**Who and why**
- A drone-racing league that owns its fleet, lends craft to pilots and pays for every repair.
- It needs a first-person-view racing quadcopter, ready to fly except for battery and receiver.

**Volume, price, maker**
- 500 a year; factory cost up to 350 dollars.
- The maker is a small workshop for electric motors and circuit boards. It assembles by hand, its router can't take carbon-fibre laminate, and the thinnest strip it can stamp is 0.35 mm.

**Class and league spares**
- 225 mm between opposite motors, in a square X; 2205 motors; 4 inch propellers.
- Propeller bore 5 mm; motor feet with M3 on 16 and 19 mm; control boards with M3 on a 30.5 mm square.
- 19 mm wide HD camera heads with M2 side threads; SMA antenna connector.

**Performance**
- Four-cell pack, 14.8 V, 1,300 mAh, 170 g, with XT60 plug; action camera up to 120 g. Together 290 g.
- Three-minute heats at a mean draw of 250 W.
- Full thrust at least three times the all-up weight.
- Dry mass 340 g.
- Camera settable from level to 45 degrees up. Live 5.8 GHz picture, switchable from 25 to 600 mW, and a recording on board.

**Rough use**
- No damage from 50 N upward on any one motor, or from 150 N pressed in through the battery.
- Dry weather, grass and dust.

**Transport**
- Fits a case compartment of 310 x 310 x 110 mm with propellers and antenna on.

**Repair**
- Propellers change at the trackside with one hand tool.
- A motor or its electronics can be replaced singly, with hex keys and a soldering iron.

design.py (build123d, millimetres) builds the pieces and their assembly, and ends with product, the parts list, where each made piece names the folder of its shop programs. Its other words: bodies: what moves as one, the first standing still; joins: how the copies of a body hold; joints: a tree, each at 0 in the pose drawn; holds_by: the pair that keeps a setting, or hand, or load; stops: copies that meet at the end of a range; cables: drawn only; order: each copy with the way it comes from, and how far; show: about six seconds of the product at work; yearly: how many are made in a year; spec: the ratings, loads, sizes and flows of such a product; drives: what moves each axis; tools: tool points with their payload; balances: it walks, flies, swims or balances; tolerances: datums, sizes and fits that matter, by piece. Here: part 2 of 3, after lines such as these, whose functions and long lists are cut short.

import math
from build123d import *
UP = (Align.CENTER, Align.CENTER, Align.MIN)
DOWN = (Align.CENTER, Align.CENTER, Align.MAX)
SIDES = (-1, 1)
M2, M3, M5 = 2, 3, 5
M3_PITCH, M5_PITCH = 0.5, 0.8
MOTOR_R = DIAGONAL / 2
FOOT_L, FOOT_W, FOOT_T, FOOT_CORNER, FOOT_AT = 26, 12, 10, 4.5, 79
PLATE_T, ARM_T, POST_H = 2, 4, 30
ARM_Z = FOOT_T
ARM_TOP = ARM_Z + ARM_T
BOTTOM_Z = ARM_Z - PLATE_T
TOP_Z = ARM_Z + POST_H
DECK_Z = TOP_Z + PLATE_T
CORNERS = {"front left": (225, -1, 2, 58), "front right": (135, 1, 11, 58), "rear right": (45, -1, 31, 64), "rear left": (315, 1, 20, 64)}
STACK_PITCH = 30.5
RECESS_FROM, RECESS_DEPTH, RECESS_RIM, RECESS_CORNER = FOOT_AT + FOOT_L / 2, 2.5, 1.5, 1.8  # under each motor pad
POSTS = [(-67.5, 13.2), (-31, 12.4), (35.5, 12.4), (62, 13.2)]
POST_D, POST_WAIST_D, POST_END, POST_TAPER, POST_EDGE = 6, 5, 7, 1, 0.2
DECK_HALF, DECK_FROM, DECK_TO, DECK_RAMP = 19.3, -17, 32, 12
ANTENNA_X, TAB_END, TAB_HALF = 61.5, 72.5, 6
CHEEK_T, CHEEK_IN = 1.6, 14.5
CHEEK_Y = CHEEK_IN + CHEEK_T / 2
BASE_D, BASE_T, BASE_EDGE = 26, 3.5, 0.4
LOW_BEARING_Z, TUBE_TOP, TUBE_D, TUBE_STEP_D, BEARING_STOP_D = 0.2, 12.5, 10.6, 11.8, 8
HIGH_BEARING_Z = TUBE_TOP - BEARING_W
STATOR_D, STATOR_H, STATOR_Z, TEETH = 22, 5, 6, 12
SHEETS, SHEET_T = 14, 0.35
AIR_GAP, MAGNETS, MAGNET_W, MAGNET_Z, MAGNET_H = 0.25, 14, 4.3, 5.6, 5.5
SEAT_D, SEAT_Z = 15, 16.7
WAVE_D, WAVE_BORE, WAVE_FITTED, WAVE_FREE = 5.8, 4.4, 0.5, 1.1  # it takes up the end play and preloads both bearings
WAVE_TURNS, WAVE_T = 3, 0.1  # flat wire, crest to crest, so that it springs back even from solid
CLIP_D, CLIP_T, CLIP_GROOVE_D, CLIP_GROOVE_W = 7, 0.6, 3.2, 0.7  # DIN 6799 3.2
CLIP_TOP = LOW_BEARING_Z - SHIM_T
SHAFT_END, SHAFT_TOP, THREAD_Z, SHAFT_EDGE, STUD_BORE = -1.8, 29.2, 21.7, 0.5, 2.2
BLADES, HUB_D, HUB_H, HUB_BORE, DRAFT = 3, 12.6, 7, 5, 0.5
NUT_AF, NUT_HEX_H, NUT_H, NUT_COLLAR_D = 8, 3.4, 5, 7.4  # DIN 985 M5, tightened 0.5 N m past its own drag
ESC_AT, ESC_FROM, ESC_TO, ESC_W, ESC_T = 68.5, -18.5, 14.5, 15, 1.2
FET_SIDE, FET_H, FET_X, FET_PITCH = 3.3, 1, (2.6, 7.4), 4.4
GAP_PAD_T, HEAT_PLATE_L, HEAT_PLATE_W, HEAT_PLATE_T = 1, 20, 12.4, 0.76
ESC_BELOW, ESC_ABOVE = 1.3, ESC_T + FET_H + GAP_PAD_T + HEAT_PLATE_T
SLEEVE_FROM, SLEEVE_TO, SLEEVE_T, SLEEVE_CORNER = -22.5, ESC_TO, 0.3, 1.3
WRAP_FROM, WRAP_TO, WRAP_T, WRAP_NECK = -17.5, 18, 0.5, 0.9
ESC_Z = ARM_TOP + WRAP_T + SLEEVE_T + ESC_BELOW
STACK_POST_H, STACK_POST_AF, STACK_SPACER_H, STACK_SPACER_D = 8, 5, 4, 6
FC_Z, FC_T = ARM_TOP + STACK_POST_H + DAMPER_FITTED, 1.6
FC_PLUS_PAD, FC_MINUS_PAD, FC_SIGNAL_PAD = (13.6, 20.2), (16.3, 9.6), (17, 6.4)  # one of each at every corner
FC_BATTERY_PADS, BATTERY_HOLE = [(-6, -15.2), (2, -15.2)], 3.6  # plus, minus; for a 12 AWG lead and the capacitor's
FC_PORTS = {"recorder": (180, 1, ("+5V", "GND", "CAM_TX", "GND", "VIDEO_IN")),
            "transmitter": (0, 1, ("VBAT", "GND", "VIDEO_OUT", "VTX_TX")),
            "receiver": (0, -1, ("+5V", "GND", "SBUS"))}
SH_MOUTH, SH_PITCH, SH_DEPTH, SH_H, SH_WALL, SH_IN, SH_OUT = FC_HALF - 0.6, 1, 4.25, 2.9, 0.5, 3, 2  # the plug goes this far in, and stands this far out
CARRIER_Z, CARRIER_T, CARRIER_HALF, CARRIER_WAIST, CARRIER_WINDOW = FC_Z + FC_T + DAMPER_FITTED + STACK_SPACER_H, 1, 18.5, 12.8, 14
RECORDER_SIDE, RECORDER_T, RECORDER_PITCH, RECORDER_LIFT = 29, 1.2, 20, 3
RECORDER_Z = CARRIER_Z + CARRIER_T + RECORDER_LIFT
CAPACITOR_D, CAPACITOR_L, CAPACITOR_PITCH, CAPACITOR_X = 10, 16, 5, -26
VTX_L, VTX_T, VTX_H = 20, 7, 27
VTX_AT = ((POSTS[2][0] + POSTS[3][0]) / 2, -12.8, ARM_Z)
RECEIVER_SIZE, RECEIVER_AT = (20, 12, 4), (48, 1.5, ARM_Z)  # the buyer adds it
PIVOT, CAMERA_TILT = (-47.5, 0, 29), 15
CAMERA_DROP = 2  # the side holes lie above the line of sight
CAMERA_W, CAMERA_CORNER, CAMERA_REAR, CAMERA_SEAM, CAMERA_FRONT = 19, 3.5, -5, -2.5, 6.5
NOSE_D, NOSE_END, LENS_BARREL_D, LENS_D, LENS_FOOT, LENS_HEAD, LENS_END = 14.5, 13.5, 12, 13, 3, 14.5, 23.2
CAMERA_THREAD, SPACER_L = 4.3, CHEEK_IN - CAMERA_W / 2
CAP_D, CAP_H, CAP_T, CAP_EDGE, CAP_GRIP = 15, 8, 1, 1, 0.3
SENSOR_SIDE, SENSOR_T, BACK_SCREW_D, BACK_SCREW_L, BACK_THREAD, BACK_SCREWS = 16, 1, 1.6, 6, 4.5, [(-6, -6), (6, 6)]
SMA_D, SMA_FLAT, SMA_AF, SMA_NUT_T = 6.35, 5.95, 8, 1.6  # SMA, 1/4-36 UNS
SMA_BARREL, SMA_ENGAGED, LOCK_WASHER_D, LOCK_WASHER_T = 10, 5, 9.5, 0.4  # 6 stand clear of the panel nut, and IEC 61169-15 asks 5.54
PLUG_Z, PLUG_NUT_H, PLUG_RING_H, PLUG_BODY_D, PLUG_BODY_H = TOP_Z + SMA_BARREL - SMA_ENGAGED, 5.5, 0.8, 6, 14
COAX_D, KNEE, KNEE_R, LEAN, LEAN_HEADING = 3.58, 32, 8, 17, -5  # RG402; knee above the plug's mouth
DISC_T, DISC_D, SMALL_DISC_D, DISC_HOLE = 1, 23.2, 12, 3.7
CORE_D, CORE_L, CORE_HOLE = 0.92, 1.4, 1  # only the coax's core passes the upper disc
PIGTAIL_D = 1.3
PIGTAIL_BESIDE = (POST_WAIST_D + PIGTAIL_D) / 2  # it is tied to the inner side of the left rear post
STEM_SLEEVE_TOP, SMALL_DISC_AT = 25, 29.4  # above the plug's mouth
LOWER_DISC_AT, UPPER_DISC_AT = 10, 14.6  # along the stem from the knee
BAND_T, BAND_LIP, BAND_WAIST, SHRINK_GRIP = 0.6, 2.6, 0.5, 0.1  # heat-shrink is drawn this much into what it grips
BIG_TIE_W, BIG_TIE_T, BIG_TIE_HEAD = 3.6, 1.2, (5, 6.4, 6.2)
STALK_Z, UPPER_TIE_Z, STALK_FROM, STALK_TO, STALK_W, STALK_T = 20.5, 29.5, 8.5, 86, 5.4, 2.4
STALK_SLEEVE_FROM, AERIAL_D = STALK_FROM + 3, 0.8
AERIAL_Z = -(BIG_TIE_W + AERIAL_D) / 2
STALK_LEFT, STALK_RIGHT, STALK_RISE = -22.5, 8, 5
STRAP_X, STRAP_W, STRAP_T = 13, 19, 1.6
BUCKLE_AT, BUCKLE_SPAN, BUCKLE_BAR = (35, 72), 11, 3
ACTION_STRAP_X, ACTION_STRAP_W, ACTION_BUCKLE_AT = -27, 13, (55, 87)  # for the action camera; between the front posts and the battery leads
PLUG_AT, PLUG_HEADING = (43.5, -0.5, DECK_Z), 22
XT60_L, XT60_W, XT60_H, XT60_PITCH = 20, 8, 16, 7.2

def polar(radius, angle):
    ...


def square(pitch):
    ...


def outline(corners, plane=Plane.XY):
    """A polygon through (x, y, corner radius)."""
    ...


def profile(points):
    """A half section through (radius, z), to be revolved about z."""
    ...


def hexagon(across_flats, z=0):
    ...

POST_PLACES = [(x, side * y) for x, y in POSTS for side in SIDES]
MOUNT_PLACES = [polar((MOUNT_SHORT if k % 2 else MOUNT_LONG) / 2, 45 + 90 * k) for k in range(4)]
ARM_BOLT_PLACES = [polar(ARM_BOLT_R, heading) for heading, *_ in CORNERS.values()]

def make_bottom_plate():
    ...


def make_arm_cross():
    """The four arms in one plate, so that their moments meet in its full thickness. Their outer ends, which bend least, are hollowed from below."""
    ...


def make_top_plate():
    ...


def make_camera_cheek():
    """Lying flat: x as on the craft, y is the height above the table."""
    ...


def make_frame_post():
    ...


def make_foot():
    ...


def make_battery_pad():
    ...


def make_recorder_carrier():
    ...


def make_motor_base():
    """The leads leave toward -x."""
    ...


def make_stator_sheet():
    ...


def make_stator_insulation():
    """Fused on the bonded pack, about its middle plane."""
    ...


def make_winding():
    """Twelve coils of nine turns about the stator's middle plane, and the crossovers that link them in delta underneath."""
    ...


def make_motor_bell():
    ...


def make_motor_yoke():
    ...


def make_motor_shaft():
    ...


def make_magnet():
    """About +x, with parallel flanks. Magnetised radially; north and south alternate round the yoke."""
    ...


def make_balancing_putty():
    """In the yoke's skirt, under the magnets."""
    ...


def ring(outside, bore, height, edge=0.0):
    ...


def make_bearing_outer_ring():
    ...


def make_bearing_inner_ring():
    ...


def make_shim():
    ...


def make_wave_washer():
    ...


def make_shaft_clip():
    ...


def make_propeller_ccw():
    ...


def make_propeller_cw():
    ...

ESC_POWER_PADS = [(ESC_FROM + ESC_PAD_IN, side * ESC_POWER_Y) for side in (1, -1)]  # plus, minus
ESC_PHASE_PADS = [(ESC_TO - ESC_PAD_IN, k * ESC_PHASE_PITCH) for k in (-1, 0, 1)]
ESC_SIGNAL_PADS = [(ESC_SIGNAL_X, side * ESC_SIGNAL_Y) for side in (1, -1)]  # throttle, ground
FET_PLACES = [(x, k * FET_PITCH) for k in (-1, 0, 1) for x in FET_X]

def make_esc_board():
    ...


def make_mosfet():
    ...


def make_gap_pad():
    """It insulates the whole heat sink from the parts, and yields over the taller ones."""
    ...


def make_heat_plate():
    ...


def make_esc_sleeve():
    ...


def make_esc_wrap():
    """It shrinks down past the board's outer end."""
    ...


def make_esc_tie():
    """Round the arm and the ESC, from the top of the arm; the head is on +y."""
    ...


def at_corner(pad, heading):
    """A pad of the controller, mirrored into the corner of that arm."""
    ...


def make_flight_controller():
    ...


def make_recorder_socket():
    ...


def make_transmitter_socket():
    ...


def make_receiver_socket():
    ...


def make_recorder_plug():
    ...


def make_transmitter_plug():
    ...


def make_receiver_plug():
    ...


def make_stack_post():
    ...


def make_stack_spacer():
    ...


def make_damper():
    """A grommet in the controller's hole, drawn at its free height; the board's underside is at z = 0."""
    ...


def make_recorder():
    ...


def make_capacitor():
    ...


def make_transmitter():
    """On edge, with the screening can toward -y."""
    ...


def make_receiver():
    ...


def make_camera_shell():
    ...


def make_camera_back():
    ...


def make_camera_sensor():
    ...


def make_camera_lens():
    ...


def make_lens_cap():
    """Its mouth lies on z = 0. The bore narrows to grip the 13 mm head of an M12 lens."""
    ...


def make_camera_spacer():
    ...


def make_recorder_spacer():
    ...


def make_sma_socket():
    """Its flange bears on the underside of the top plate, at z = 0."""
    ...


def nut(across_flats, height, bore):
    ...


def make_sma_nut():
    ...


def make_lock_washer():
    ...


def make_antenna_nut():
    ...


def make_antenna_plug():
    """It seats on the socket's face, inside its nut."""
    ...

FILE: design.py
def make_antenna_stem():
    """Semi-rigid coax, bent toward +x by hand. Its braid ends under the upper disc, and its bared core goes through."""
    out, up = polar(UPPER_DISC_AT, 90 - LEAN)
    with BuildPart() as stem:
        with BuildLine():
            FilletPolyline((0, 0, SMA_ENGAGED), (0, 0, KNEE), (out, 0, KNEE + up), radius=KNEE_R)
        with BuildSketch(Plane.XY.offset(SMA_ENGAGED)):
            Circle(COAX_D / 2)
        sweep()
        with Locations(Pos(out, 0, KNEE + up) * Rot(0, LEAN, 0)):
            Cylinder(CORE_D / 2, 2 * CORE_L)
    return stem.part


def make_stem_sleeve():
    foot, body, coax, end = PLUG_NUT_H + PLUG_RING_H, PLUG_BODY_D / 2, COAX_D / 2, STEM_SLEEVE_TOP
    with BuildPart() as sleeve:
        revolve(profile([(body, foot), (body + 1, foot), (body + 0.5, foot + 1.5), (body + 0.5, PLUG_BODY_H), (coax + 1.1, PLUG_BODY_H + 1.5), (coax + 1.1, end - 4),
                         (coax + 0.4, end - 3), (coax + 0.4, end), (coax, end), (coax, PLUG_BODY_H), (body, PLUG_BODY_H)]), Axis.Z)
    return sleeve.part


def make_upper_disc():
    return ring(DISC_D, CORE_HOLE, DISC_T)


def make_lower_disc():
    return ring(DISC_D, DISC_HOLE, DISC_T)


def make_choke_disc():
    return ring(SMALL_DISC_D, DISC_HOLE, DISC_T)


def band(diameter, height, lip):
    """Heat-shrink that has closed over the rim of a disc or a pair of discs."""
    with BuildPart() as cover:
        with Locations((0, 0, -BAND_T)):
            Cylinder(diameter / 2 + BAND_T, height + 2 * BAND_T, align=UP)
            fillet(cover.edges().filter_by(GeomType.CIRCLE), BAND_T * 1.4)
            Cylinder(diameter / 2 - lip, height + 2 * BAND_T, align=UP, mode=Mode.SUBTRACT)
        Cylinder(diameter / 2 - SHRINK_GRIP, height, align=UP, mode=Mode.SUBTRACT)
    return cover.part


def make_head_band():
    """It draws in between the two discs."""
    span = UPPER_DISC_AT - LOWER_DISC_AT
    blank = band(DISC_D, span + DISC_T, BAND_LIP)
    with BuildPart() as cover:
        add(blank)
        for radius, mode in ((DISC_D / 2 - SHRINK_GRIP, Mode.ADD), (DISC_D / 2 + BAND_T, Mode.SUBTRACT)):
            with BuildSketch(Plane.XZ):
                with BuildLine():
                    ThreePointArc((radius, DISC_T), (radius - BAND_WAIST, (DISC_T + span) / 2), (radius, span))
                    Line((radius, span), (radius, DISC_T))
                make_face()
            revolve(axis=Axis.Z, mode=mode)
    return cover.part


def make_choke_band():
    return band(SMALL_DISC_D, DISC_T, BAND_T)


# ================================================================ ties, aerials, strap, plug
TAIL_Y = -(POST_WAIST_D + BIG_TIE_T) / 2  # a tie's tail leaves its post on a tangent


def tie_head():
    with BuildPart() as head:
        with Locations((STALK_FROM - BIG_TIE_HEAD[0] / 2, TAIL_Y)):
            Box(*BIG_TIE_HEAD)
        fillet(head.edges(), 1.2)
    return head.part


def stalk_plane(heading, rise):
    return Plane(Rot(0, 0, heading) * Rot(0, -rise, 0))


def post_waist():
    with BuildSketch() as waist:
        Circle(POST_WAIST_D / 2)
    return waist.sketch


def post_tie(loop, heading, rise, tail):
    """A 3.6 mm tie drawn tight about the loop; its tail stands out as far as tail."""
    head = tie_head()
    with BuildPart() as tie:
        with BuildSketch():
            add(loop)
            offset(amount=BIG_TIE_T)
        extrude(amount=BIG_TIE_W / 2, both=True)
        with Locations(stalk_plane(heading, rise)):
            add(head)
            with Locations((0, TAIL_Y)):
                Box(tail, BIG_TIE_T, BIG_TIE_W, align=(Align.MIN, Align.CENTER, Align.CENTER))
        extrude(loop, BIG_TIE_W, both=True, mode=Mode.SUBTRACT)
    return tie.part


def make_transmitter_tie():
    """About the left rear post; it takes in the transmitter and the post ahead of it."""
    (x0, y0), (x1, y1) = POSTS[2], POSTS[3]
    x, y, r = VTX_AT[0] - x1, VTX_AT[1] + y1, POST_WAIST_D / 2
    ahead, aside = x0 - x1, y1 - y0
    loop = outline([(r, -r, r - 0.1), (r, r, r - 0.1), (x + VTX_L / 2, y + VTX_T / 2, 0), (x - VTX_L / 2, y + VTX_T / 2, 0), (ahead - r, aside + r, r - 0.1),
                    (ahead - r, aside - r, r - 0.1), (x - VTX_L / 2, y - VTX_T / 2, 0), (x + VTX_L / 2, y - VTX_T / 2, 0)])
    return post_tie(loop, STALK_LEFT, 0, STALK_TO - 1)


def make_aerial_tie():
    return post_tie(post_waist(), STALK_RIGHT, STALK_RISE, STALK_TO - 1)


def make_pigtail_tie():
    """It holds the pigtail to the post, so that no pull reaches the transmitter's socket."""
    post, lead = POST_WAIST_D / 2, PIGTAIL_D / 2
    slope = math.degrees(math.asin((post - lead) / PIGTAIL_BESIDE))
    (x0, y0), (x1, y1) = polar(post, slope), polar(lead, slope)
    with BuildSketch() as loop:
        Circle(post)
        Polygon((x0, y0), (x1, PIGTAIL_BESIDE + y1), (-x1, PIGTAIL_BESIDE + y1), (-x0, y0), align=None)
        with Locations((0, PIGTAIL_BESIDE)):
            Circle(lead)
    return post_tie(loop.sketch, STALK_RIGHT + 20, 0, STALK_FROM)


def make_aerial_sleeve():
    with BuildPart() as sleeve:
        with BuildSketch(Plane.YZ.offset(STALK_SLEEVE_FROM)):
            with Locations((TAIL_Y, -AERIAL_D / 2)):
                RectangleRounded(STALK_T, STALK_W, 1)
                Rectangle(BIG_TIE_T - SHRINK_GRIP / 2, BIG_TIE_W + AERIAL_D, mode=Mode.SUBTRACT)  # the tail, and the aerial under it
        extrude(amount=STALK_TO - STALK_SLEEVE_FROM)
    return sleeve.part


def deck_strap(x, width, buckle_at):
    """From the buckle's lower bar it runs under the top plate, up and over, round the upper bar and back on itself."""
    y, z = buckle_at
    out, rise = y - BUCKLE_AT[0], z - BUCKLE_AT[1]  # a longer strap stands wider and higher
    low, high, hug = z - BUCKLE_SPAN / 2, z + BUCKLE_SPAN / 2, (BUCKLE_BAR + STRAP_T) / 2
    side, under = DECK_HALF + STRAP_T / 2 + 0.5, TOP_Z - STRAP_T / 2
    way = [(y - 2.2, low - 3.2), (25.3 + out, 54 + rise), (side, DECK_Z + 1 + rise / 5), (side, under), (-side, under), (-side, 49.5 + rise), (-12, 57.2 + rise), (10, 66.6 + rise), (y - 6, high - 4.6), (y - 1, high - hug),
           (y + hug, high - hug), (y + hug, high + hug), (y - 2.5, high + hug), (9, 68.2 + rise), (-13, 58.8 + rise), (-side - 1.9, 50.3 + rise), (-side - 3, 44)]
    radii = [20, 8, 1.3, 1.3, 7, 20, 40, 6, 3, 2, 2, 4, 40, 21, 8]
    with BuildPart() as strap:
        with BuildSketch(Plane.YZ.offset(x)):
            with BuildLine() as path:
                FilletPolyline(*way, radius=radii)
                offset(amount=STRAP_T / 2, side=Side.BOTH)
            make_face()
            with Locations((y, low)):  # the eye sewn round the lower bar
                Circle(BUCKLE_BAR / 2 + STRAP_T + 0.2)
                Circle(BUCKLE_BAR / 2, mode=Mode.SUBTRACT)
        extrude(amount=width)
        with BuildSketch(Plane.XZ.offset(side + STRAP_T / 2 + 0.15)):  # the round tip
            with Locations((x + width / 2, way[-1][1] + 6)):
                Rectangle(width + 2, 10, align=(Align.CENTER, Align.MAX))
                Ellipse(width / 2 + 0.2, 6.2, mode=Mode.SUBTRACT)
        extrude(amount=6, mode=Mode.SUBTRACT)
    return strap.part


def make_strap():
    return deck_strap(STRAP_X, STRAP_W, BUCKLE_AT)


def make_action_strap():
    return deck_strap(ACTION_STRAP_X, ACTION_STRAP_W, ACTION_BUCKLE_AT)


def strap_buckle(width):
    with BuildPart() as buckle:
        with BuildSketch(Plane.XZ):
            RectangleRounded(width + 2 * BUCKLE_BAR + 0.6, BUCKLE_SPAN + BUCKLE_BAR, BUCKLE_BAR)
            RectangleRounded(width + 0.6, BUCKLE_SPAN - BUCKLE_BAR, 0.2, mode=Mode.SUBTRACT)
        extrude(amount=BUCKLE_BAR / 2, both=True)
        fillet(buckle.edges().group_by(Axis.Y)[0] + buckle.edges().group_by(Axis.Y)[-1], BUCKLE_BAR / 2 - 0.02)
    return buckle.part


def make_buckle():
    return strap_buckle(STRAP_W)


def make_action_buckle():
    return strap_buckle(ACTION_STRAP_W)


def make_battery_plug():
    """XT60, standing on edge with its keyed side up and its mouth toward +x."""
    def section(x, inset):
        w, low, high = XT60_W / 2 - inset, inset, XT60_H - inset
        return outline([(-w, low, 0.5), (w, low, 0.5), (w, high - 2.6, 0.5), (w - 2.4, high, 0.5), (2.4 - w, high, 0.5), (-w, high - 2.6, 0.5)], Plane.YZ.offset(x))

    with BuildPart() as shell:
        extrude(section(-XT60_L / 2, 0), XT60_L, dir=(1, 0, 0))
        extrude(section(XT60_L / 2, 0.8), 8, dir=(-1, 0, 0), mode=Mode.SUBTRACT)
        with Locations((0, 0, XT60_H)):
            Box(XT60_L, 0.6, 0.6, mode=Mode.SUBTRACT)
        with BuildSketch(Plane.YZ):
            with Locations(*[(0, XT60_H / 2 + side * XT60_PITCH / 2) for side in SIDES]):
                Circle(1.75)
        extrude(amount=XT60_L / 2 - 1)
    return shell.part


# ================================================================ screws and nuts
def shank(d, length):
    return [(0, -length), (d * 0.38, -length), (d / 2, d * 0.12 - length), (d / 2, 0)]


def button_screw(length):
    """ISO 7380 M3."""
    with BuildPart() as screw:
        with BuildSketch(Plane.XZ):
            with BuildLine():
                Polyline((1.15, 1.65), (0, 1.65), *shank(M3, length), (2.85, 0), (2.85, 0.25))
                RadiusArc((2.85, 0.25), (1.15, 1.65), -3.2)
            make_face()
        revolve(axis=Axis.Z)
        extrude(hexagon(2, 1.65), -1.1, mode=Mode.SUBTRACT)
    return screw.part


def cap_screw(length):
    """ISO 4762 M2."""
    with BuildPart() as screw:
        revolve(profile([*shank(M2, length), (1.9, 0), (1.9, 1.8), (1.7, 2), (0, 2)]), Axis.Z)
        extrude(hexagon(1.5, 2), -1.1, mode=Mode.SUBTRACT)
    return screw.part


def make_back_screw():
    """ISO 7045 M1.6."""
    with BuildPart() as screw:
        revolve(profile([*shank(BACK_SCREW_D, BACK_SCREW_L), (1.6, 0), (1.6, 0.6), (1, 1.3), (0, 1.3)]), Axis.Z)
        with Locations((0, 0, 1.3)):
            with PolarLocations(0, 2, angular_range=180):
                Box(1.6, 0.35, 0.7, align=DOWN, mode=Mode.SUBTRACT)
    return screw.part


def make_propeller_nut():
    hex_part = nut(NUT_AF, NUT_HEX_H, M5)
    with BuildPart() as body:
        Cylinder(NUT_COLLAR_D / 2, NUT_H, align=UP)
        fillet(body.edges().group_by(Axis.Z)[-1], 0.7)
        add(hex_part)
        with Locations((0, 0, NUT_H)):
            CounterBoreHole(M5 / 2, NUT_COLLAR_D / 2 - 0.8, 0.3)  # the collar is rolled over the nylon ring
    return body.part


# ================================================================ places
OVER = Rot(180, 0, 0)
ARMS = [Rot(0, 0, heading) for heading, *_ in CORNERS.values()]
SPINS = [c[1] for c in CORNERS.values()]
MOTORS = [arm * Pos(MOTOR_R, 0, ARM_TOP) for arm in ARMS]
ROTORS = [Pos(*polar(MOTOR_R, heading), ARM_TOP) * Rot(0, 0, blade) for heading, _, blade, _ in CORNERS.values()]
ESCS = [arm * Pos(ESC_AT, 0, ESC_Z) for arm in ARMS]
CAMERA = Pos(*PIVOT) * Rot(0, CAMERA_TILT - 90, 0) * Pos(-CAMERA_DROP, 0, 0)
ANTENNA = Pos(ANTENNA_X, 0, PLUG_Z) * Rot(0, 0, LEAN_HEADING)
ANTENNA_HEAD = ANTENNA * Pos(0, 0, KNEE) * Rot(0, LEAN, 0)
LEFT_POST, RIGHT_POST = [Pos(POSTS[3][0], side * POSTS[3][1]) for side in SIDES]
STALKS = [LEFT_POST * Pos(0, 0, STALK_Z) * stalk_plane(STALK_LEFT, 0).location, RIGHT_POST * Pos(0, 0, STALK_Z) * stalk_plane(STALK_RIGHT, STALK_RISE).location]
PLUG = Pos(*PLUG_AT) * Rot(0, 0, PLUG_HEADING)
PORTS = {name: Rot(0, 0, heading) * Pos(SH_MOUTH, 0, FC_Z + FC_T / 2 + side * (FC_T + SH_H) / 2) * Rot(90 - 90 * side, 0, 0) for name, (heading, side, _) in FC_PORTS.items()}
SHEET_PITCH = STATOR_H / SHEETS  # a film of bonding varnish lies between the sheets

if __name__ == "__main__":
    cheek, post, foot = make_camera_cheek(), make_frame_post(), make_foot()
    base, sheet, winding, bell, yoke, shaft = make_motor_base(), make_stator_sheet(), make_winding(), make_motor_bell(), make_motor_yoke(), make_motor_shaft()
    magnet, outer, inner, shim, clip = make_magnet(), make_bearing_outer_ring(), make_bearing_inner_ring(), make_shim(), make_shaft_clip()
    insulation, putty, wave = make_stator_insulation(), make_balancing_putty(), make_wave_washer()
    prop_cw, prop_ccw, prop_nut = make_propeller_cw(), make_propeller_ccw(), make_propeller_nut()
    esc, fet, gap_pad, heat_plate, sleeve, wrap, tie = make_esc_board(), make_mosfet(), make_gap_pad(), make_heat_plate(), make_esc_sleeve(), make_esc_wrap(), make_esc_tie()
    stack_post, damper, recorder_spacer, camera_spacer, aerial_sleeve = make_stack_post(), make_damper(), make_recorder_spacer(), make_camera_spacer(), make_aerial_sleeve()
    frame_screw, stack_screw, small_screw, back_screw = button_screw(8), button_screw(10), cap_screw(10), make_back_screw()
    carrier_screw, recorder_screw, motor_screw = button_screw(12), cap_screw(8), button_screw(5)
    small_nut, stack_spacer = nut(4, 1.6, M2), make_stack_spacer()
    assembly = Compound(children=[
        Pos(0, 0, BOTTOM_Z) * make_bottom_plate(),  # Bottom plate-1
        Pos(0, 0, ARM_Z) * make_arm_cross(),  # Arm cross-1
        Pos(0, 0, TOP_Z) * make_top_plate(),  # Top plate-1
        *[Pos(0, side * CHEEK_Y + CHEEK_T / 2, 0) * Rot(90, 0, 0) * cheek for side in SIDES],  # Camera cheek
        *[Pos(x, y, ARM_Z) * post for x, y in POST_PLACES],  # Frame post
        *[Pos(x, y, BOTTOM_Z) * OVER * frame_screw for x, y in POST_PLACES],  # Bottom screw, thread lock
        *[Pos(x, y, DECK_Z) * frame_screw for x, y in POST_PLACES],  # Top screw, thread lock
        *[Pos(x, y, BOTTOM_Z) * OVER * frame_screw for x, y in ARM_BOLT_PLACES],  # Arm screw, thread lock
        *[a * Pos(FOOT_AT, 0, 0) * foot for a in ARMS],  # Foot
        Pos(0, 0, DECK_Z) * make_battery_pad(),  # Battery pad-1
        *[m * base for m in MOTORS],  # Motor base
        *[m * Pos(x, y, RECESS_DEPTH - ARM_T) * OVER * motor_screw for m in MOTORS for x, y in MOUNT_PLACES],  # Motor screw, thread lock
        *[m * Pos(0, 0, STATOR_Z + k * SHEET_PITCH) * sheet for m in MOTORS for k in range(SHEETS)],  # Stator sheet
        *[m * Pos(0, 0, STATOR_Z + STATOR_H / 2) * insulation for m in MOTORS],  # Stator insulation
        *[m * Pos(0, 0, STATOR_Z + STATOR_H / 2) * winding for m in MOTORS],  # Stator winding
        *[m * Pos(0, 0, z) * outer for m in MOTORS for z in (LOW_BEARING_Z, HIGH_BEARING_Z)],  # Bearing outer ring
        *[m * Pos(0, 0, z) * inner for m in MOTORS for z in (LOW_BEARING_Z, HIGH_BEARING_Z)],  # Bearing inner ring
        *[r * shaft for r in ROTORS],  # Motor shaft
        *[r * bell for r in ROTORS],  # Motor bell
        *[r * yoke for r in ROTORS],  # Rotor yoke
        *[r * Rot(0, 0, 360 * k / MAGNETS) * Pos(0, 0, MAGNET_Z) * magnet for r in ROTORS for k in range(MAGNETS)],  # Rotor magnet
        *[r * putty for r in ROTORS],  # Balancing putty
        *[r * Pos(0, 0, TUBE_TOP) * wave for r in ROTORS],  # Wave washer
        *[r * Pos(0, 0, CLIP_TOP) * shim for r in ROTORS],  # Shim
        *[m * Pos(0, 0, CLIP_TOP - CLIP_T) * clip for m in MOTORS],  # Shaft clip
        *[r * Pos(0, 0, SEAT_Z) * prop_cw for r, spin in zip(ROTORS, SPINS) if spin < 0],  # Propeller CW
        *[r * Pos(0, 0, SEAT_Z) * prop_ccw for r, spin in zip(ROTORS, SPINS) if spin > 0],  # Propeller CCW
        *[r * Pos(0, 0, SEAT_Z + HUB_H) * prop_nut for r in ROTORS],  # Propeller nut
        *[e * esc for e in ESCS],  # ESC board
        *[e * Pos(x, y, ESC_T) * fet for e in ESCS for x, y in FET_PLACES],  # MOSFET
        *[e * Pos(0, 0, ESC_T + FET_H) * gap_pad for e in ESCS],  # Thermal pad
        *[e * Pos(0, 0, ESC_ABOVE - HEAT_PLATE_T) * heat_plate for e in ESCS],  # ESC heat sink
        *[e * sleeve for e in ESCS],  # ESC sleeve
        *[e * wrap for e in ESCS],  # ESC wrap
        *[a * Pos(at, 0, ARM_TOP) * Rot(0, 0, 90 + 90 * spin) * tie for a, (_, spin, _, at) in zip(ARMS, CORNERS.values())],  # ESC tie
        *[Pos(x, y, BOTTOM_Z) * OVER * stack_screw for x, y in square(STACK_PITCH)],  # Stack screw, thread lock
        *[Pos(x, y, ARM_TOP) * stack_post for x, y in square(STACK_PITCH)],  # Stack post
        *[Pos(x, y, FC_Z) * damper for x, y in square(STACK_PITCH)],  # Damper grommet

        *[Pos(x, y, CARRIER_Z - STACK_SPACER_H) * stack_spacer for x, y in square(STACK_PITCH)],  # Stack spacer
        Pos(0, 0, FC_Z) * make_flight_controller(),  # Flight controller-1
        PORTS["recorder"] * make_recorder_socket(),  # Recorder socket-1
        PORTS["recorder"] * make_recorder_plug(),  # Recorder plug-1
        PORTS["transmitter"] * make_transmitter_socket(),  # Transmitter socket-1
        PORTS["transmitter"] * make_transmitter_plug(),  # Transmitter plug-1
        PORTS["receiver"] * make_receiver_socket(),  # Receiver socket-1
        PORTS["receiver"] * make_receiver_plug(),  # Receiver plug-1
        Pos(0, 0, CARRIER_Z) * make_recorder_carrier(),  # Recorder carrier-1
        *[Pos(x, y, CARRIER_Z + CARRIER_T) * carrier_screw for x, y in square(STACK_PITCH)],  # Carrier screw, thread lock
        *[Pos(x, y, CARRIER_Z) * OVER * recorder_screw for x, y in square(RECORDER_PITCH)],  # Recorder screw, thread lock
        *[Pos(x, y, CARRIER_Z + CARRIER_T) * recorder_spacer for x, y in square(RECORDER_PITCH)],  # Recorder spacer
        Pos(0, 0, RECORDER_Z) * make_recorder(),  # Recorder-1
        *[Pos(x, y, RECORDER_Z + RECORDER_T) * small_nut for x, y in square(RECORDER_PITCH)],  # Recorder nut
        Pos(CAPACITOR_X, 0, ARM_Z + CAPACITOR_D / 2) * make_capacitor(),  # Supply capacitor-1
        Pos(*VTX_AT) * make_transmitter(),  # Video transmitter-1
        Pos(*RECEIVER_AT) * make_receiver(),  # Receiver-1
        CAMERA * make_camera_shell(),  # Camera shell-1
        CAMERA * make_camera_back(),  # Camera back-1
        CAMERA * make_camera_sensor(),  # Camera sensor-1
        *[CAMERA * Pos(x, y, CAMERA_REAR) * OVER * back_screw for x, y in BACK_SCREWS],  # Case screw
        CAMERA * make_camera_lens(),  # Camera lens-1
        CAMERA * Pos(0, 0, LENS_END + CAP_T - CAP_H) * make_lens_cap(),  # Lens cap-1
        *[CAMERA * Pos(CAMERA_DROP, side * CAMERA_W / 2, 0) * Rot(-90 * side, 0, 0) * camera_spacer for side in SIDES],  # Camera spacer
        *[CAMERA * Pos(CAMERA_DROP, side * (CHEEK_IN + CHEEK_T), 0) * Rot(-90 * side, 0, 0) * small_screw for side in SIDES],  # Camera screw
        Pos(ANTENNA_X, 0, TOP_Z) * make_sma_socket(),  # SMA socket-1
        Pos(ANTENNA_X, 0, DECK_Z) * make_lock_washer(),  # SMA lock washer-1
        Pos(ANTENNA_X, 0, DECK_Z + LOCK_WASHER_T) * make_sma_nut(),  # SMA nut-1
        ANTENNA * make_antenna_nut(),  # Antenna nut-1
        ANTENNA * make_antenna_plug(),  # Antenna plug-1
        ANTENNA * make_antenna_stem(),  # Antenna stem-1
        ANTENNA * make_stem_sleeve(),  # Stem sleeve-1
        ANTENNA * Pos(0, 0, SMALL_DISC_AT) * make_choke_disc(),  # Antenna choke disc-1
        ANTENNA * Pos(0, 0, SMALL_DISC_AT) * make_choke_band(),  # Choke band-1
        ANTENNA_HEAD * Pos(0, 0, LOWER_DISC_AT) * make_lower_disc(),  # Antenna lower disc-1
        ANTENNA_HEAD * Pos(0, 0, UPPER_DISC_AT) * make_upper_disc(),  # Antenna upper disc-1
        ANTENNA_HEAD * Pos(0, 0, LOWER_DISC_AT) * make_head_band(),  # Head band-1
        LEFT_POST * Pos(0, 0, STALK_Z) * make_transmitter_tie(),  # Transmitter tie-1
        RIGHT_POST * Pos(0, 0, STALK_Z) * make_aerial_tie(),  # Aerial tie-1
        LEFT_POST * Pos(0, 0, UPPER_TIE_Z) * make_pigtail_tie(),  # Pigtail tie-1
        *[s * aerial_sleeve for s in STALKS],  # Aerial sleeve
        Pos(0, 0, 0) * make_strap(),  # Battery strap-1
        Pos(STRAP_X + STRAP_W / 2, *BUCKLE_AT) * make_buckle(),  # Strap buckle-1
        Pos(0, 0, 0) * make_action_strap(),  # Action camera strap-1
        Pos(ACTION_STRAP_X + ACTION_STRAP_W / 2, *ACTION_BUCKLE_AT) * make_action_buckle(),  # Action camera buckle-1
        PLUG * make_battery_plug(),  # Battery plug-1
    ])

# ================================================================ product
ARM_ALLOY = {"material": "aluminium 7075-T6", "finish": "#1d1d20 anodised"}
GLASS_EPOXY = {"material": "FR4", "finish": "#1d1d20 plastic"}
SHRINK = {"material": "polyolefin", "flexible": True}
TIE = {"material": "pa66", "flexible": True}
BIG_TIE = {"bought": "cable tie 3.6 x 140, nylon, 180 N", "finish": "#20393a plastic", "grams": 0.6, **TIE}
CAMERA_UNIT = "HD FPV camera head 19 mm, 5 V, M12 lens"
SMA_UNIT = "SMA plug for RG402 semi-rigid coax"
FRAME_SCREW = {"bought": "ISO7380 M3x8", "finish": "blackened steel"}


def thread(male, d, pitch, start, end):
    return {"male": male, "d": d, "pitch": pitch, "from": start, "to": end}


PIECES = {
    "Bottom plate": {"folder": "bottom_plate", **GLASS_EPOXY},
    "Arm cross": {"folder": "arm_cross", **ARM_ALLOY},
    "Top plate": {"folder": "top_plate", **GLASS_EPOXY},
    "Camera cheek": {"folder": "camera_cheek", **GLASS_EPOXY},
    "Recorder carrier": {"folder": "recorder_carrier", **GLASS_EPOXY},
    "Frame post": {"folder": "frame_post", "material": "aluminium 6061-T6", "finish": "black anodised"},
    "Foot": {"folder": "foot", "material": "foam", "finish": "#2a2a2c foam"},
    "Battery pad": {"folder": "battery_pad", "material": "rubber EPDM", "finish": "#303032 rubber"},
    "Motor base": {"folder": "motor_base", "material": "aluminium 7075-T6", "finish": "#3c3d42 anodised"},
    "Stator sheet": {"folder": "stator_sheet", "material": "electrical steel M270-35A", "finish": "#55585c steel"},
    "Motor shaft": {"folder": "motor_shaft", "material": "stainless steel 420", "finish": "stainless steel",
                    "threads": [thread(True, M5, M5_PITCH, [0, 0, THREAD_Z], [0, 0, SHAFT_TOP])]},
    "Motor bell": {"folder": "motor_bell", "material": "aluminium 7075-T6", "finish": "#3c3d42 anodised"},
    "Rotor yoke": {"folder": "rotor_yoke", "material": "mild steel S235", "finish": "blackened steel"},
    "Propeller CW": {"folder": "propeller_cw", "material": "PC", "finish": "#a5122a plastic"},
    "Propeller CCW": {"folder": "propeller_ccw", "material": "PC", "finish": "#a5122a plastic"},
    "Lens cap": {"folder": "lens_cap", "material": "TPE", "finish": "black plastic"},
    "ESC board": {"folder": "esc_board", "material": "FR4", "finish": "black plastic"},
    "ESC heat sink": {"folder": "esc_heat_sink", "material": "aluminium 5052-H32", "finish": "aluminium"},
    "Flight controller": {"folder": "flight_controller", "material": "FR4", "finish": "#b3262a plastic"},
    "Antenna upper disc": {"folder": "antenna_upper_disc", "material": "FR4", "finish": "#8e2428 plastic"},
    "Antenna lower disc": {"folder": "antenna_lower_disc", "material": "FR4", "finish": "#8e2428 plastic"},
    "Antenna choke disc": {"folder": "antenna_choke_disc", "material": "FR4", "finish": "#8e2428 plastic"},
    "Bottom screw, thread lock": FRAME_SCREW,
    "Top screw, thread lock": {**FRAME_SCREW, "finish": "#6b645a steel"},
    "Arm screw, thread lock": FRAME_SCREW,
    "Motor screw, thread lock": {**FRAME_SCREW, "bought": "ISO7380 M3x5"},  # its tip ends flush with the motor's base, clear of the winding
    "Stack screw, thread lock": {**FRAME_SCREW, "bought": "ISO7380 M3x10"},
    "Carrier screw, thread lock": {**FRAME_SCREW, "bought": "ISO7380 M3x12"},  # one turn past first touch sets the grommet's squeeze
    "Camera screw": {"bought": "ISO4762 M2x10", "finish": "blackened steel"},
    "Case screw": {"bought": "ISO7045 M1.6x6", "finish": "blackened steel"},
    "Recorder screw, thread lock": {"bought": "ISO4762 M2x8", "finish": "blackened steel"},
    "Recorder nut": {"bought": "ISO4032 M2"},
    "Stack post": {"bought": "aluminium hexagon standoff M3 x 8, threaded through, 5 across flats", "material": "aluminium", "finish": "black anodised", "grams": 0.35,
                   "threads": [thread(False, M3, M3_PITCH, [0, 0, 0], [0, 0, STACK_POST_H])]},
    "Damper grommet": {"bought": "silicone damping grommet M3, for a 4 mm hole in a 1.6 mm board", "material": "silicone", "finish": "black rubber", "grams": 0.07},
    "Stack spacer": {"bought": "round spacer M3 x 4, bore 3.2, outside 6, nylon", "material": "pa66", "finish": "black plastic", "grams": 0.09},
    "Recorder spacer": {"bought": "round spacer M2 x 3, bore 2.2, outside 4, nylon", "material": "pa66", "finish": "black plastic", "grams": 0.03},
    "Camera spacer": {"bought": "round spacer M2 x 5, bore 2.2, outside 4, nylon", "material": "pa66", "finish": "white plastic", "grams": 0.05},
    "Propeller nut": {"bought": "DIN 985 M5 nylon-insert lock nut", "material": "steel", "finish": "zinc steel", "grams": 1.2,
                      "threads": [thread(False, M5, M5_PITCH, [0, 0, 0], [0, 0, NUT_H])]},
    "Bearing outer ring": {"bought": "BEARING 684"},
    "Bearing inner ring": {"bought": "BEARING 684"},
    "Shim": {"bought": "brass shim washer 4.1 x 5.5 x 0.3", "material": "brass", "finish": "brass", "grams": 0.03},
    "Wave washer": {"bought": f"wave spring washer {WAVE_BORE} x {WAVE_D} x {WAVE_T}, {WAVE_TURNS} turns of 2.5 waves, crest to crest, free height {WAVE_FREE}, 4 N at {WAVE_FITTED}",
                    "material": "spring steel", "finish": "blackened steel", "grams": 0.03},
    "Stator insulation": {"bought": "epoxy resin, coating powder for stator slots, class H", "material": "epoxy resin", "finish": "#3d5a46 paint", "grams": 0.25},
    "Balancing putty": {"bought": "two-part epoxy resin, filled, for balancing", "material": "epoxy resin", "finish": "#3a62b0 plastic", "grams": 0.01},
    "Shaft clip": {"bought": "DIN6799 3.2"},
    "Rotor magnet": {"bought": "N52SH neodymium arc magnet R11.25 x R12.73 x 5.5, 4.3 wide", "material": "neodymium", "finish": "nickel", "grams": 0.26},
    "Stator winding": {"bought": "enamelled copper wire 0.55 mm class 220, three-phase winding of a brushless motor 2205, 2600 KV", "material": "copper", "finish": "copper", "grams": 4.4},
    "MOSFET": {"bought": "N-channel MOSFET 30 V 60 A, 3.3 x 3.3", "material": "epoxy", "finish": "black plastic", "grams": 0.04},
    "Thermal pad": {"bought": "acrylic thermal gap pad, 3 W/mK, 1 thick, adhesive on both sides", "material": "acrylic", "finish": "white plastic", "grams": 0.5},
    "ESC sleeve": {"bought": "clear heat-shrink tube 18 mm", "finish": "#b9b6a8 plastic", "grams": 0.6, **SHRINK},
    "ESC wrap": {"bought": "black heat-shrink tube 19 mm", "finish": "#2f2e2d rubber", "grams": 0.9, **SHRINK},
    "Stem sleeve": {"bought": "black heat-shrink tube 9 mm, 3 to 1", "finish": "black rubber", "grams": 0.25, **SHRINK},
    "Head band": {"bought": "black heat-shrink tube 25 mm", "finish": "#26262a rubber", "grams": 0.6, **SHRINK},
    "Choke band": {"bought": "black heat-shrink tube 13 mm", "finish": "black rubber", "grams": 0.1, **SHRINK},
    "Aerial sleeve": {"bought": "black heat-shrink tube 5 mm", "finish": "#262422 rubber", "grams": 0.6, **SHRINK},
    "ESC tie": {"bought": "cable tie 2.5 x 100, nylon, 80 N", "finish": "#b4b092 plastic", "grams": 0.3, **TIE},
    "Transmitter tie": {**BIG_TIE, "bought": "cable tie 3.6 x 200, nylon, 180 N", "grams": 0.9},
    "Aerial tie": BIG_TIE,
    "Pigtail tie": BIG_TIE,
    "Recorder": {"bought": "HD recorder board 29 x 29 with memory card slot, 5 V 0.65 A", "material": "FR4", "finish": "#33364a plastic", "grams": 7},
    "Video transmitter": {"bought": "video transmitter 5.8 GHz, 25/200/600 mW, 7 to 24 V", "material": "FR4", "finish": "#3b3a42 plastic", "grams": 10},
    "Receiver": {"bought": "radio receiver 2.4 GHz, SBUS, 5 V, two aerials", "material": "FR4", "finish": "black plastic", "grams": 1.7},
    **{f"{name.title()} {half}": {"bought": f"JST SH {half}, {len(signals)} pins, 1 A", "material": "pa66", "finish": "white plastic", "grams": 0.05}
       for name, (*_, signals) in FC_PORTS.items() for half in ("socket", "plug")},
    "Supply capacitor": {"bought": "electrolytic capacitor 470 uF 35 V, low ESR, 10 x 16", "material": "aluminium", "finish": "black plastic", "grams": 2},
    # the side threads are brass inserts
    "Camera shell": {"bought": CAMERA_UNIT, "material": "ABS", "finish": "#f5832a plastic", "grams": 2.6,
                     "threads": [thread(False, M2, 0.4, [CAMERA_DROP, side * CAMERA_W / 2, 0], [CAMERA_DROP, side * (CAMERA_W / 2 - CAMERA_THREAD), 0]) for side in SIDES]
                     + [thread(False, BACK_SCREW_D, 0.35, [x, y, CAMERA_SEAM], [x, y, CAMERA_SEAM + BACK_THREAD]) for x, y in BACK_SCREWS]
                     + [thread(False, LENS_BARREL_D, 0.5, [0, 0, NOSE_END], [0, 0, LENS_FOOT - 1])]},
    "Camera back": {"bought": CAMERA_UNIT, "material": "PC", "finish": "#a8948e plastic", "grams": 0.7},
    "Camera sensor": {"bought": CAMERA_UNIT, "material": "FR4", "finish": "green plastic", "grams": 0.8},
    "Camera lens": {"bought": CAMERA_UNIT, "material": "glass", "finish": "black plastic", "grams": 4,
                    "threads": [thread(True, LENS_BARREL_D, 0.5, [0, 0, LENS_FOOT], [0, 0, LENS_HEAD])]},
    "SMA socket": {"bought": "SMA bulkhead socket with coaxial pigtail", "material": "brass", "finish": "gold", "grams": 3.3,
                   "threads": [thread(True, SMA_D, 0.706, [0, 0, 0], [0, 0, SMA_BARREL])]},
    "SMA lock washer": {"bought": "internal-tooth lock washer 1/4 inch, for SMA", "material": "brass", "finish": "#3a3128 steel", "grams": 0.1},
    "SMA nut": {"bought": "SMA panel nut 1/4-36", "material": "brass", "finish": "#3a3128 steel", "grams": 0.3, "threads": [thread(False, SMA_D, 0.706, [0, 0, 0], [0, 0, SMA_NUT_T])]},
    "Antenna nut": {"bought": SMA_UNIT, "material": "brass", "finish": "#3a3128 steel", "grams": 1.1, "threads": [thread(False, SMA_D, 0.706, [0, 0, 0], [0, 0, PLUG_NUT_H])]},
    "Antenna plug": {"bought": SMA_UNIT, "material": "brass", "finish": "gold", "grams": 1.5},
    "Antenna stem": {"bought": "RG402 semi-rigid coax, 50 ohm, tinned braid", "material": "copper", "finish": "tin", "grams": 2.1},
    "Battery strap": {"bought": "hook-and-loop battery strap 19 x 230 with buckle", "material": "fabric", "finish": "#1c1b20 fabric", "grams": 4.5},
    "Strap buckle": {"bought": "hook-and-loop battery strap 19 x 230 with buckle", "material": "acetal", "finish": "black plastic", "grams": 0.7},
    "Action camera strap": {"bought": "hook-and-loop strap 13 x 330 with buckle", "material": "fabric", "finish": "#1c1b20 fabric", "grams": 4.3},
    "Action camera buckle": {"bought": "hook-and-loop strap 13 x 330 with buckle", "material": "acetal", "finish": "black plastic", "grams": 0.6},
    "Battery plug": {"bought": "XT60 plug, male, 60 A, with wire cover", "material": "pa66", "finish": "#d9b441 plastic", "grams": 4.5},
}


def copy(name, corner, each=1, k=0):
    """Copy k of a piece that each corner has several of."""
    return f"{name}-{corner * each + k + 1}"


def copies(name, corner, each):
    return [copy(name, corner, each, k) for k in range(each)]


def every(name, count):
    return copies(name, 0, count)


def propeller_of(corner):
    return f"Propeller {'CCW' if SPINS[corner] > 0 else 'CW'}-{corner // 2 + 1}"


def point(place, x=0, y=0, z=0):
    return [round(v, 2) for v in (place * Pos(x, y, z)).position]


def way(place, x, y, z):
    return [round(v, 4) for v in (place * Pos(x, y, z)).position - place.position]


FOUR = range(4)
ROTOR_NAMES = [f"{corner} rotor" for corner in CORNERS]
CAMERA_HEAD = ["Camera shell-1", "Camera back-1", "Camera sensor-1", "Camera lens-1"]
BODIES = {"frame": ["Bottom plate-1"], "camera": CAMERA_HEAD + ["Lens cap-1", *every("Case screw", 2), *every("Camera spacer", 2), *every("Camera screw", 2)]}
for c, name in enumerate(ROTOR_NAMES):
    BODIES[name] = [*[copy(n, c) for n in ("Motor shaft", "Motor bell", "Rotor yoke", "Balancing putty", "Wave washer", "Shim", "Shaft clip", "Propeller nut")], propeller_of(c),
                    *copies("Rotor magnet", c, MAGNETS), *copies("Bearing inner ring", c, 2)]

JOINS = [["Battery pad-1", "Top plate-1", "glue"], ["Receiver-1", "Bottom plate-1", "glue"], ["Supply capacitor-1", "Bottom plate-1", "glue"],
         ["Lens cap-1", "Camera lens-1", "press"], ["Antenna stem-1", "Antenna plug-1", "solder"], ["Stem sleeve-1", "Antenna plug-1", "press"],
         *[[f"Antenna {disc} disc-1", "Antenna stem-1", "solder"] for disc in ("choke", "lower", "upper")],
         ["Head band-1", "Antenna lower disc-1", "press"], ["Choke band-1", "Antenna choke disc-1", "press"],
         ["Transmitter tie-1", "Frame post-7", "tie"], ["Transmitter tie-1", "Video transmitter-1", "tie"], ["Aerial tie-1", "Frame post-8", "tie"], ["Pigtail tie-1", "Frame post-7", "tie"],
         ["Aerial sleeve-1", "Transmitter tie-1", "press"], ["Aerial sleeve-2", "Aerial tie-1", "press"], ["Battery strap-1", "Top plate-1", "tie"],
         ["Action camera strap-1", "Top plate-1", "tie"]]
for name in FC_PORTS:
    JOINS += [[f"{name.title()} socket-1", "Flight controller-1", "solder"], [f"{name.title()} plug-1", f"{name.title()} socket-1", "press"]]
for c in FOUR:
    pack = copies("Stator sheet", c, SHEETS)
    JOINS += [[copy("Foot", c), "Arm cross-1", "glue"],
              [copy("Motor shaft", c), copy("Motor bell", c), "press"], [copy("Motor bell", c), copy("Rotor yoke", c), "press"],
              [copy("Balancing putty", c), copy("Rotor yoke", c), "glue"], [copy("Shaft clip", c), copy("Motor shaft", c), "snap"],
              *[[ring_, copy("Motor base", c), "press"] for ring_ in copies("Bearing outer ring", c, 2)],
              *[[ring_, copy("Motor shaft", c), "glue"] for ring_ in copies("Bearing inner ring", c, 2)],  # a weak retaining compound, which cures under the preload
              *[[lower, upper, "glue"] for lower, upper in zip(pack, pack[1:])],
              [copy("Stator insulation", c), pack[0], "glue"], [copy("Stator winding", c), copy("Stator insulation", c), "tie"],
              *[[sheet_, copy("Motor base", c), "glue"] for sheet_ in pack],
              *[[magnet_, copy("Rotor yoke", c), "glue"] for magnet_ in copies("Rotor magnet", c, MAGNETS)],
              *[[fet_, copy("ESC board", c), "solder"] for fet_ in copies("MOSFET", c, len(FET_PLACES))],
              [copy("Thermal pad", c), copy("ESC heat sink", c), "glue"], [copy("ESC sleeve", c), copy("ESC board", c), "press"],
              *[[copy("Thermal pad", c), fet_, "glue"] for fet_ in copies("MOSFET", c, len(FET_PLACES))], [copy("ESC wrap", c), copy("ESC sleeve", c), "press"],
              [copy("ESC tie", c), "Arm cross-1", "tie"], [copy("ESC tie", c), copy("ESC wrap", c), "tie"]]

ABOVE, BELOW = [0, 0, 1], [0, 0, -1]


def put(names, come_from=None, travel=20):
    step = {"put": [names] if isinstance(names, str) else names}
    return {**step, "from": come_from, "travel": travel} if come_from else step


def formed(names, how):
    return {**put(names), "in_place": how}


def drive_steps(c):
    """One motor and its ESC, each built aside."""
    bearing = [[copy("Bearing outer ring", c, 2, k), copy("Bearing inner ring", c, 2, k)] for k in (0, 1)]
    first, *sheets = copies("Stator sheet", c, SHEETS)
    return [
        # the rotor is balanced on its journal, with putty, to ISO 21940 G6.3: 0.03 g mm
        {"group": f"rotor {c + 1}", "steps": [put(copy("Motor bell", c)), put(copy("Motor shaft", c), BELOW, 25), put(copy("Rotor yoke", c), BELOW, 18),
                                              put(copies("Rotor magnet", c, MAGNETS), BELOW, 16), formed(copy("Balancing putty", c), "poured"),
                                              put(copy("Wave washer", c), BELOW, 18)]},
        # the sheets are stacked on a keyed mandrel and baked; the pack is coated, wound, and tested at 500 V from copper to iron
        {"group": f"stator {c + 1}", "steps": [put(first), *[put(sheet_, ABOVE, 10) for sheet_ in sheets], formed(copy("Stator insulation", c), "poured"),
                                               formed(copy("Stator winding", c), "wound")]},
        {"group": f"motor {c + 1}", "steps": [put(copy("Motor base", c)), put(bearing[0], BELOW, 8), put(bearing[1], ABOVE, 8), put(f"@stator {c + 1}", ABOVE, 12),
                                              put(f"@rotor {c + 1}", ABOVE, 20), put(copy("Shim", c), BELOW, 5), put(copy("Shaft clip", c), way(ARMS[c], -1, 0, 0), 20)]},
        {"group": f"ESC {c + 1}", "steps": [put(copy("ESC board", c)), put(copies("MOSFET", c, len(FET_PLACES)), ABOVE, 5), put(copy("Thermal pad", c), ABOVE, 5),
                                            put(copy("ESC heat sink", c), ABOVE, 5)]}]


def arm_steps(c):
    """The bare ESC is soldered to its motor's leads; then sleeve and wrap go over it from the inner end, where its own leads are still free."""
    return [put(f"@motor {c + 1}", ABOVE, 8), put(copies("Motor screw, thread lock", c, 4), BELOW, 12),
            put(f"@ESC {c + 1}", ABOVE, 10), formed(copy("ESC sleeve", c), "threaded"), formed(copy("ESC wrap", c), "threaded"),
            formed(copy("ESC tie", c), "tied"), put(copy("Foot", c), BELOW, 5)]


SIGHT = way(CAMERA, 0, 0, 1)
ORDER = [
    *[step for c in FOUR for step in drive_steps(c)],
    {"group": "arms", "steps": [put("Arm cross-1"), *[step for c in FOUR for step in arm_steps(c)]]},
    {"group": "controller", "steps": [put("Flight controller-1"), *[put(f"{name.title()} socket-1", way(port, 0, 0, 1), 5) for name, port in PORTS.items()],
                                      put(every("Damper grommet", 4), ABOVE, 6)]},
    {"group": "recorder", "steps": [put("Recorder carrier-1"), put(every("Recorder screw, thread lock", 4), BELOW, 12), put(every("Recorder spacer", 4), ABOVE, 10),
                                    put("Recorder-1", ABOVE, 10), put(every("Recorder nut", 4), ABOVE, 6)]},
    {"group": "camera", "steps": [put(CAMERA_HEAD), put(every("Case screw", 2), way(CAMERA, 0, 0, -1), 10), put("Camera spacer-1", [0, -1, 0], 8), put("Camera spacer-2", [0, 1, 0], 8),
                                  put("Camera cheek-1", [0, -1, 0], 8), put("Camera cheek-2", [0, 1, 0], 8), put("Camera screw-1", [0, -1, 0], 14), put("Camera screw-2", [0, 1, 0], 14)]},
    {"group": "deck", "steps": [put("Top plate-1"), put("SMA socket-1", BELOW, 12), put("SMA lock washer-1", ABOVE, 10), put("SMA nut-1", ABOVE, 10), put("Battery pad-1", ABOVE, 5)]},
    {"group": "antenna", "steps": [put("Antenna stem-1"), put("Antenna choke disc-1", BELOW, 32), put(["Antenna plug-1", "Antenna nut-1"], BELOW, 18),
                                   formed("Stem sleeve-1", "threaded"), *[put(f"Antenna {disc} disc-1", way(ANTENNA_HEAD, 0, 0, 1), 10) for disc in ("lower", "upper")],
                                   formed("Choke band-1", "threaded"), formed("Head band-1", "threaded")]},
    put("Bottom plate-1"), put("@arms", ABOVE, 20),
    put(every("Arm screw, thread lock", 4), BELOW, 12), put(every("Stack screw, thread lock", 4), BELOW, 14), put(every("Stack post", 4), ABOVE, 10),
    put("Supply capacitor-1", ABOVE, 25), put("@controller", ABOVE, 10), put(every("Stack spacer", 4), ABOVE, 8),
    put("@recorder", ABOVE, 10), put(every("Carrier screw, thread lock", 4), ABOVE, 16),
    *[put(f"{name.title()} plug-1", way(port, 1, 0, 0), 5) for name, port in PORTS.items()],
    put(every("Frame post", 8), ABOVE, 10), put(every("Bottom screw, thread lock", 8), BELOW, 12),
    put("Receiver-1", ABOVE, 35), put("Video transmitter-1", ABOVE, 35), formed(["Transmitter tie-1", "Aerial tie-1"], "tied"),
    *[put(f"Aerial sleeve-{k + 1}", way(stalk, 1, 0, 0), STALK_TO) for k, stalk in enumerate(STALKS)],
    put("@camera", ABOVE, 40), put("@deck", ABOVE, 15), put(every("Top screw, thread lock", 8), ABOVE, 12), formed("Pigtail tie-1", "tied"),
    put("Action camera buckle-1", ABOVE, 20), formed("Action camera strap-1", "threaded"),
    put("Strap buckle-1", ABOVE, 20), formed("Battery strap-1", "threaded"), put("Battery plug-1", ABOVE, 25), put("@antenna", ABOVE, 8),
    put([propeller_of(c) for c in FOUR], ABOVE, 16), put(every("Propeller nut", 4), ABOVE, 10), put("Lens cap-1", SIGHT, 12),
]


def cable(d, colour, points, first=None, last=None, body="frame"):
    """A lead through the points, which leaves and arrives in the directions given; it starts on the body named."""
    spots = [Vector(*p) for p in points]
    heads = [(b - a).normalized() for a, b in zip(spots, spots[1:])]
    ways = [Vector(*first) if first else heads[0], *[a + b for a, b in zip(heads, heads[1:])], Vector(*last) if last else heads[-1]]
    through = [["frame", [round(v, 2) for v in p], [round(v, 3) for v in w.normalized()]] for p, w in zip(spots, ways)]
    through[0][0] = body
    return {"d": d, "finish": f"{colour} rubber", "through": through}


def sleeved(lead, points):
    """The lead, and the black heat-shrink that guards it from the laminate's edges as far as that point."""
    return [lead, {"d": lead["d"] + 0.5, "finish": "black rubber", "through": lead["through"][:points]}]


def corner_cables(c):
    """Power and throttle from the controller to one ESC, and the three phases on to its motor."""
    heading, esc, motor = list(CORNERS.values())[c][0], ESCS[c], MOTORS[c]
    outward, crossed = way(esc, 1, 0, 0), SPINS[c] > 0  # on two arms the ESC's plus lies on the far side

    def lead(d, colour, pad, corner_way, esc_pad):
        lie = ESC_T + d / 2
        return cable(d, colour, [(*at_corner(pad, heading), FC_Z + FC_T + d / 2), *[(*at_corner(p, heading), p[2]) for p in corner_way],
                                 point(esc, SLEEVE_FROM, esc_pad[1], lie), point(esc, *esc_pad, lie)], last=outward)

    if crossed:
        ways = [(19, 23.6, 25.4), (29, 26.4, 22.6)], [(21.8, 13.4, 25), (24.4, 24.6, 19.8)]
    else:
        ways = [(17.6, 25, 24.8), (23.4, 30.6, 20.6)], [(22.6, 14, 24.8), (29, 22, 20.6)]
    return [*sleeved(lead(POWER_LEAD, RED, FC_PLUS_PAD, ways[0], ESC_POWER_PADS[0]), 3), lead(POWER_LEAD, "black", FC_MINUS_PAD, ways[1], ESC_POWER_PADS[1]),
            lead(THIN_LEAD, "white", FC_SIGNAL_PAD, [(23, 10.5, 24.2), (24.5, 20, 19), (27, 27.6, 17.6)], ESC_SIGNAL_PADS[0]),
            lead(THIN_LEAD, "black", FC_MINUS_PAD, [(23.6, 11.5, 23.2), (26, 20, 18), (28.4, 27, 17.4)], ESC_SIGNAL_PADS[1]),
            *[cable(PHASE_LEAD, "black", [point(esc, x, y, ESC_T + PHASE_LEAD / 2), point(esc, WRAP_TO, y * 0.85, 1.5), point(motor, -BASE_D / 2 - 3, y * 0.38, 1),
                                          point(motor, -BASE_D / 2 + 1, y * 0.36, 1), point(motor, -8, y * 0.36, 4.4)], first=outward) for x, y in ESC_PHASE_PADS]]


def port_leads(name):
    """Colour, place across the plug and start of each lead that leaves one of the controller's plugs."""
    signals = FC_PORTS[name][2]
    places = [(k - (len(signals) - 1) / 2) * SH_PITCH for k in range(len(signals))]
    return [(COLOURS.get(signal, "white"), point(PORTS[name], 0, y)[1], point(PORTS[name], SH_OUT, y)) for signal, y in zip(signals, places)]


def battery_lead(colour, pad, side, curl):
    return cable(BATTERY_LEAD, colour, [(*pad, FC_Z + FC_T + BATTERY_LEAD / 2), *curl, point(PLUG, -XT60_L / 2, 0, XT60_H / 2 + side * XT60_PITCH / 2)], last=way(PLUG, 1, 0, 0))


RED, YELLOW = "#c8322e", "#d8c050"
COLOURS = {"+5V": RED, "VBAT": RED, "GND": "black", "VIDEO_IN": YELLOW, "VIDEO_OUT": YELLOW}
BATTERY_LEAD, POWER_LEAD, PHASE_LEAD, THIN_LEAD = 4, 2.2, 1.5, 0.9  # 12, 18, 20 and 28 AWG silicone wire
RECORDER_SOCKET_Z = RECORDER_Z + RECORDER_T + 1
VTX_SOCKET_Y, VTX_SOCKET_Z = VTX_AT[1] + 3.4, ARM_Z + VTX_H - 4
# Rails:
#   VBAT   four-cell lithium-polymer pack, 14.8 V (16.8 V full), through the XT60 and 12 AWG leads: ESCs, transmitter (0.3 A), capacitor.
#          A race draws 17 A on the mean. Full throttle draws 96 A, which the controller's copper is laid for, and after less than a second at most 76 A;
#          the plug's 60 A is its lasting rating, so its heat at 76 A is to be tested.
#   +5V    step-down converter on the flight controller, 2 A: recorder with camera (0.65 A), receiver (0.1 A)
#   LOGIC  +5V or USB, each through a diode, 0.2 A: only the controller's own 3.3 V regulator, so that USB feeds nothing else
#   +3V3   regulator on the flight controller, 0.3 A: processor, inertial sensor, current amplifier; each ESC has its own
#   +12V   regulator on each ESC, 0.1 A: its gate driver and its 3.3 V regulator
# Each motor: three 20 AWG phases from the MOSFET bridge of its own ESC (35 A peak), which also brakes it and senses its position.
#   The ESC cuts a rotor that stops commutating, and throttles back when the thermistor at its MOSFETs passes 100 C.
#   It measures its motor's current across a shunt on its board, and is set to hold it to 19 A on the mean of a second, until a test has shown for how long the motor bears more.
# Each ESC: two 18 AWG leads from its corner of the controller, and a white and black pair with the throttle signal; all are soldered, as on every such racer.
# Camera: a thin lead to the recorder, whose video passes the controller's overlay chip to the transmitter and the SMA pigtail.
# Recorder, transmitter and receiver: 28 AWG leads, each to a keyed plug of its own size on the controller.
# Stop: the receiver's arming channel and its failsafe cut all four throttles; pulling the XT60 isolates the craft.
# The battery lead has no fuse yet, and needs one before release. The boards are cooled by the propellers' wash.
CABLES = [
    *[lead for c in FOUR for lead in corner_cables(c)],
    *sleeved(battery_lead(RED, FC_BATTERY_PADS[0], 1, [(-9.2, -20.4, 30), (-9.8, -22.6, 36.5), (-7, -22.4, 43), (2, -18.6, 49.4), (16, -11, 52.8)]), 4),
    *sleeved(battery_lead("black", FC_BATTERY_PADS[1], -1, [(-2.6, -21, 29), (-4.6, -25, 35), (-2, -25, 41.5), (5.5, -20.6, 46), (18, -11.6, 47.4)]), 4),
    *[cable(PHASE_LEAD, colour, [(CAPACITOR_X + side * CAPACITOR_PITCH / 2, -CAPACITOR_L / 2, ARM_Z + CAPACITOR_D / 2), (CAPACITOR_X + 4 + side * 1.5, -11.5 + side, 17.5),
                                 (-14, -9 + side, 17.5), (pad[0] - 1, -12, 18), (*pad, FC_Z)]) for colour, side, pad in zip((RED, "black"), SIDES, FC_BATTERY_PADS)],
    cable(1.4, "black", [point(CAMERA, -4, 0, CAMERA_REAR), (-35, -3, 21.3), (-28, -8, 25), (-29, -2, 32), (-26, 5, 35.5), (-13.5, 3.5, RECORDER_SOCKET_Z)],
          way(CAMERA, 0, 0, -1), (1, 0, 0), "camera"),  # the bow is slack for the whole tilt
    *[cable(THIN_LEAD, colour, [start, (-23.5, y - 1, 29.5), (-21, y - 2, 34.8), (-13.5, y - 2, RECORDER_SOCKET_Z)], (-1, 0, 0), (1, 0, 0))
      for colour, y, start in port_leads("recorder")],
    *[cable(THIN_LEAD, colour, [start, (27, y - 1, 28), (36, y - 3, 32), (VTX_AT[0] - 4 + y, VTX_SOCKET_Y, VTX_SOCKET_Z)], (1, 0, 0), (0.3, -1, 0))
      for colour, y, start in port_leads("transmitter")],
    cable(PIGTAIL_D, "black", [(ANTENNA_X, 0, TOP_Z - 6), (ANTENNA_X, -0.5, 26), (ANTENNA_X, -6, 23), *[point(LEFT_POST, 0, PIGTAIL_BESIDE, UPPER_TIE_Z + dz) for dz in (-1.8, 0, 1.8)],
                               (60, -6.5, 36), (55.5, -3.5, 35), (VTX_AT[0] + 5, VTX_SOCKET_Y, VTX_SOCKET_Z)], BELOW, (0, -1, 0)),
    *[cable(THIN_LEAD, colour, [start, (29, y + 1, 18), (RECEIVER_AT[0] - RECEIVER_SIZE[0] / 2, RECEIVER_AT[1] + y, ARM_Z + 2)], (1, 0, 0), (1, 0, 0))
      for colour, y, start in port_leads("receiver")],
    *[cable(AERIAL_D, "black", [(RECEIVER_AT[0] + RECEIVER_SIZE[0] / 2, RECEIVER_AT[1] + 3 * side, ARM_Z + 2.5), *bend, point(stalk, STALK_FROM - 1, TAIL_Y, -4),
                                point(stalk, STALK_SLEEVE_FROM + 1, TAIL_Y, AERIAL_Z), point(stalk, STALK_SLEEVE_FROM + 8, TAIL_Y, AERIAL_Z), point(stalk, STALK_TO - 2, TAIL_Y, AERIAL_Z)],
            first=(1, 0, 0)) for side, stalk, bend in zip(SIDES, STALKS, ([(66.5, -8, 14), (66, -15.5, 15.5)], [(64, 7.5, 14)]))],
]

RATED_TORQUE, PEAK_TORQUE, THRUST = 0.07, 0.13, 6.5  # N m and N, of one rotor
KNOCK = 50  # N on one motor, in a hard landing

product = {
    "name": "FPV racing quadcopter",
    "yearly": 500,
    "pieces": PIECES,
    "bodies": BODIES,
    "joins": JOINS,
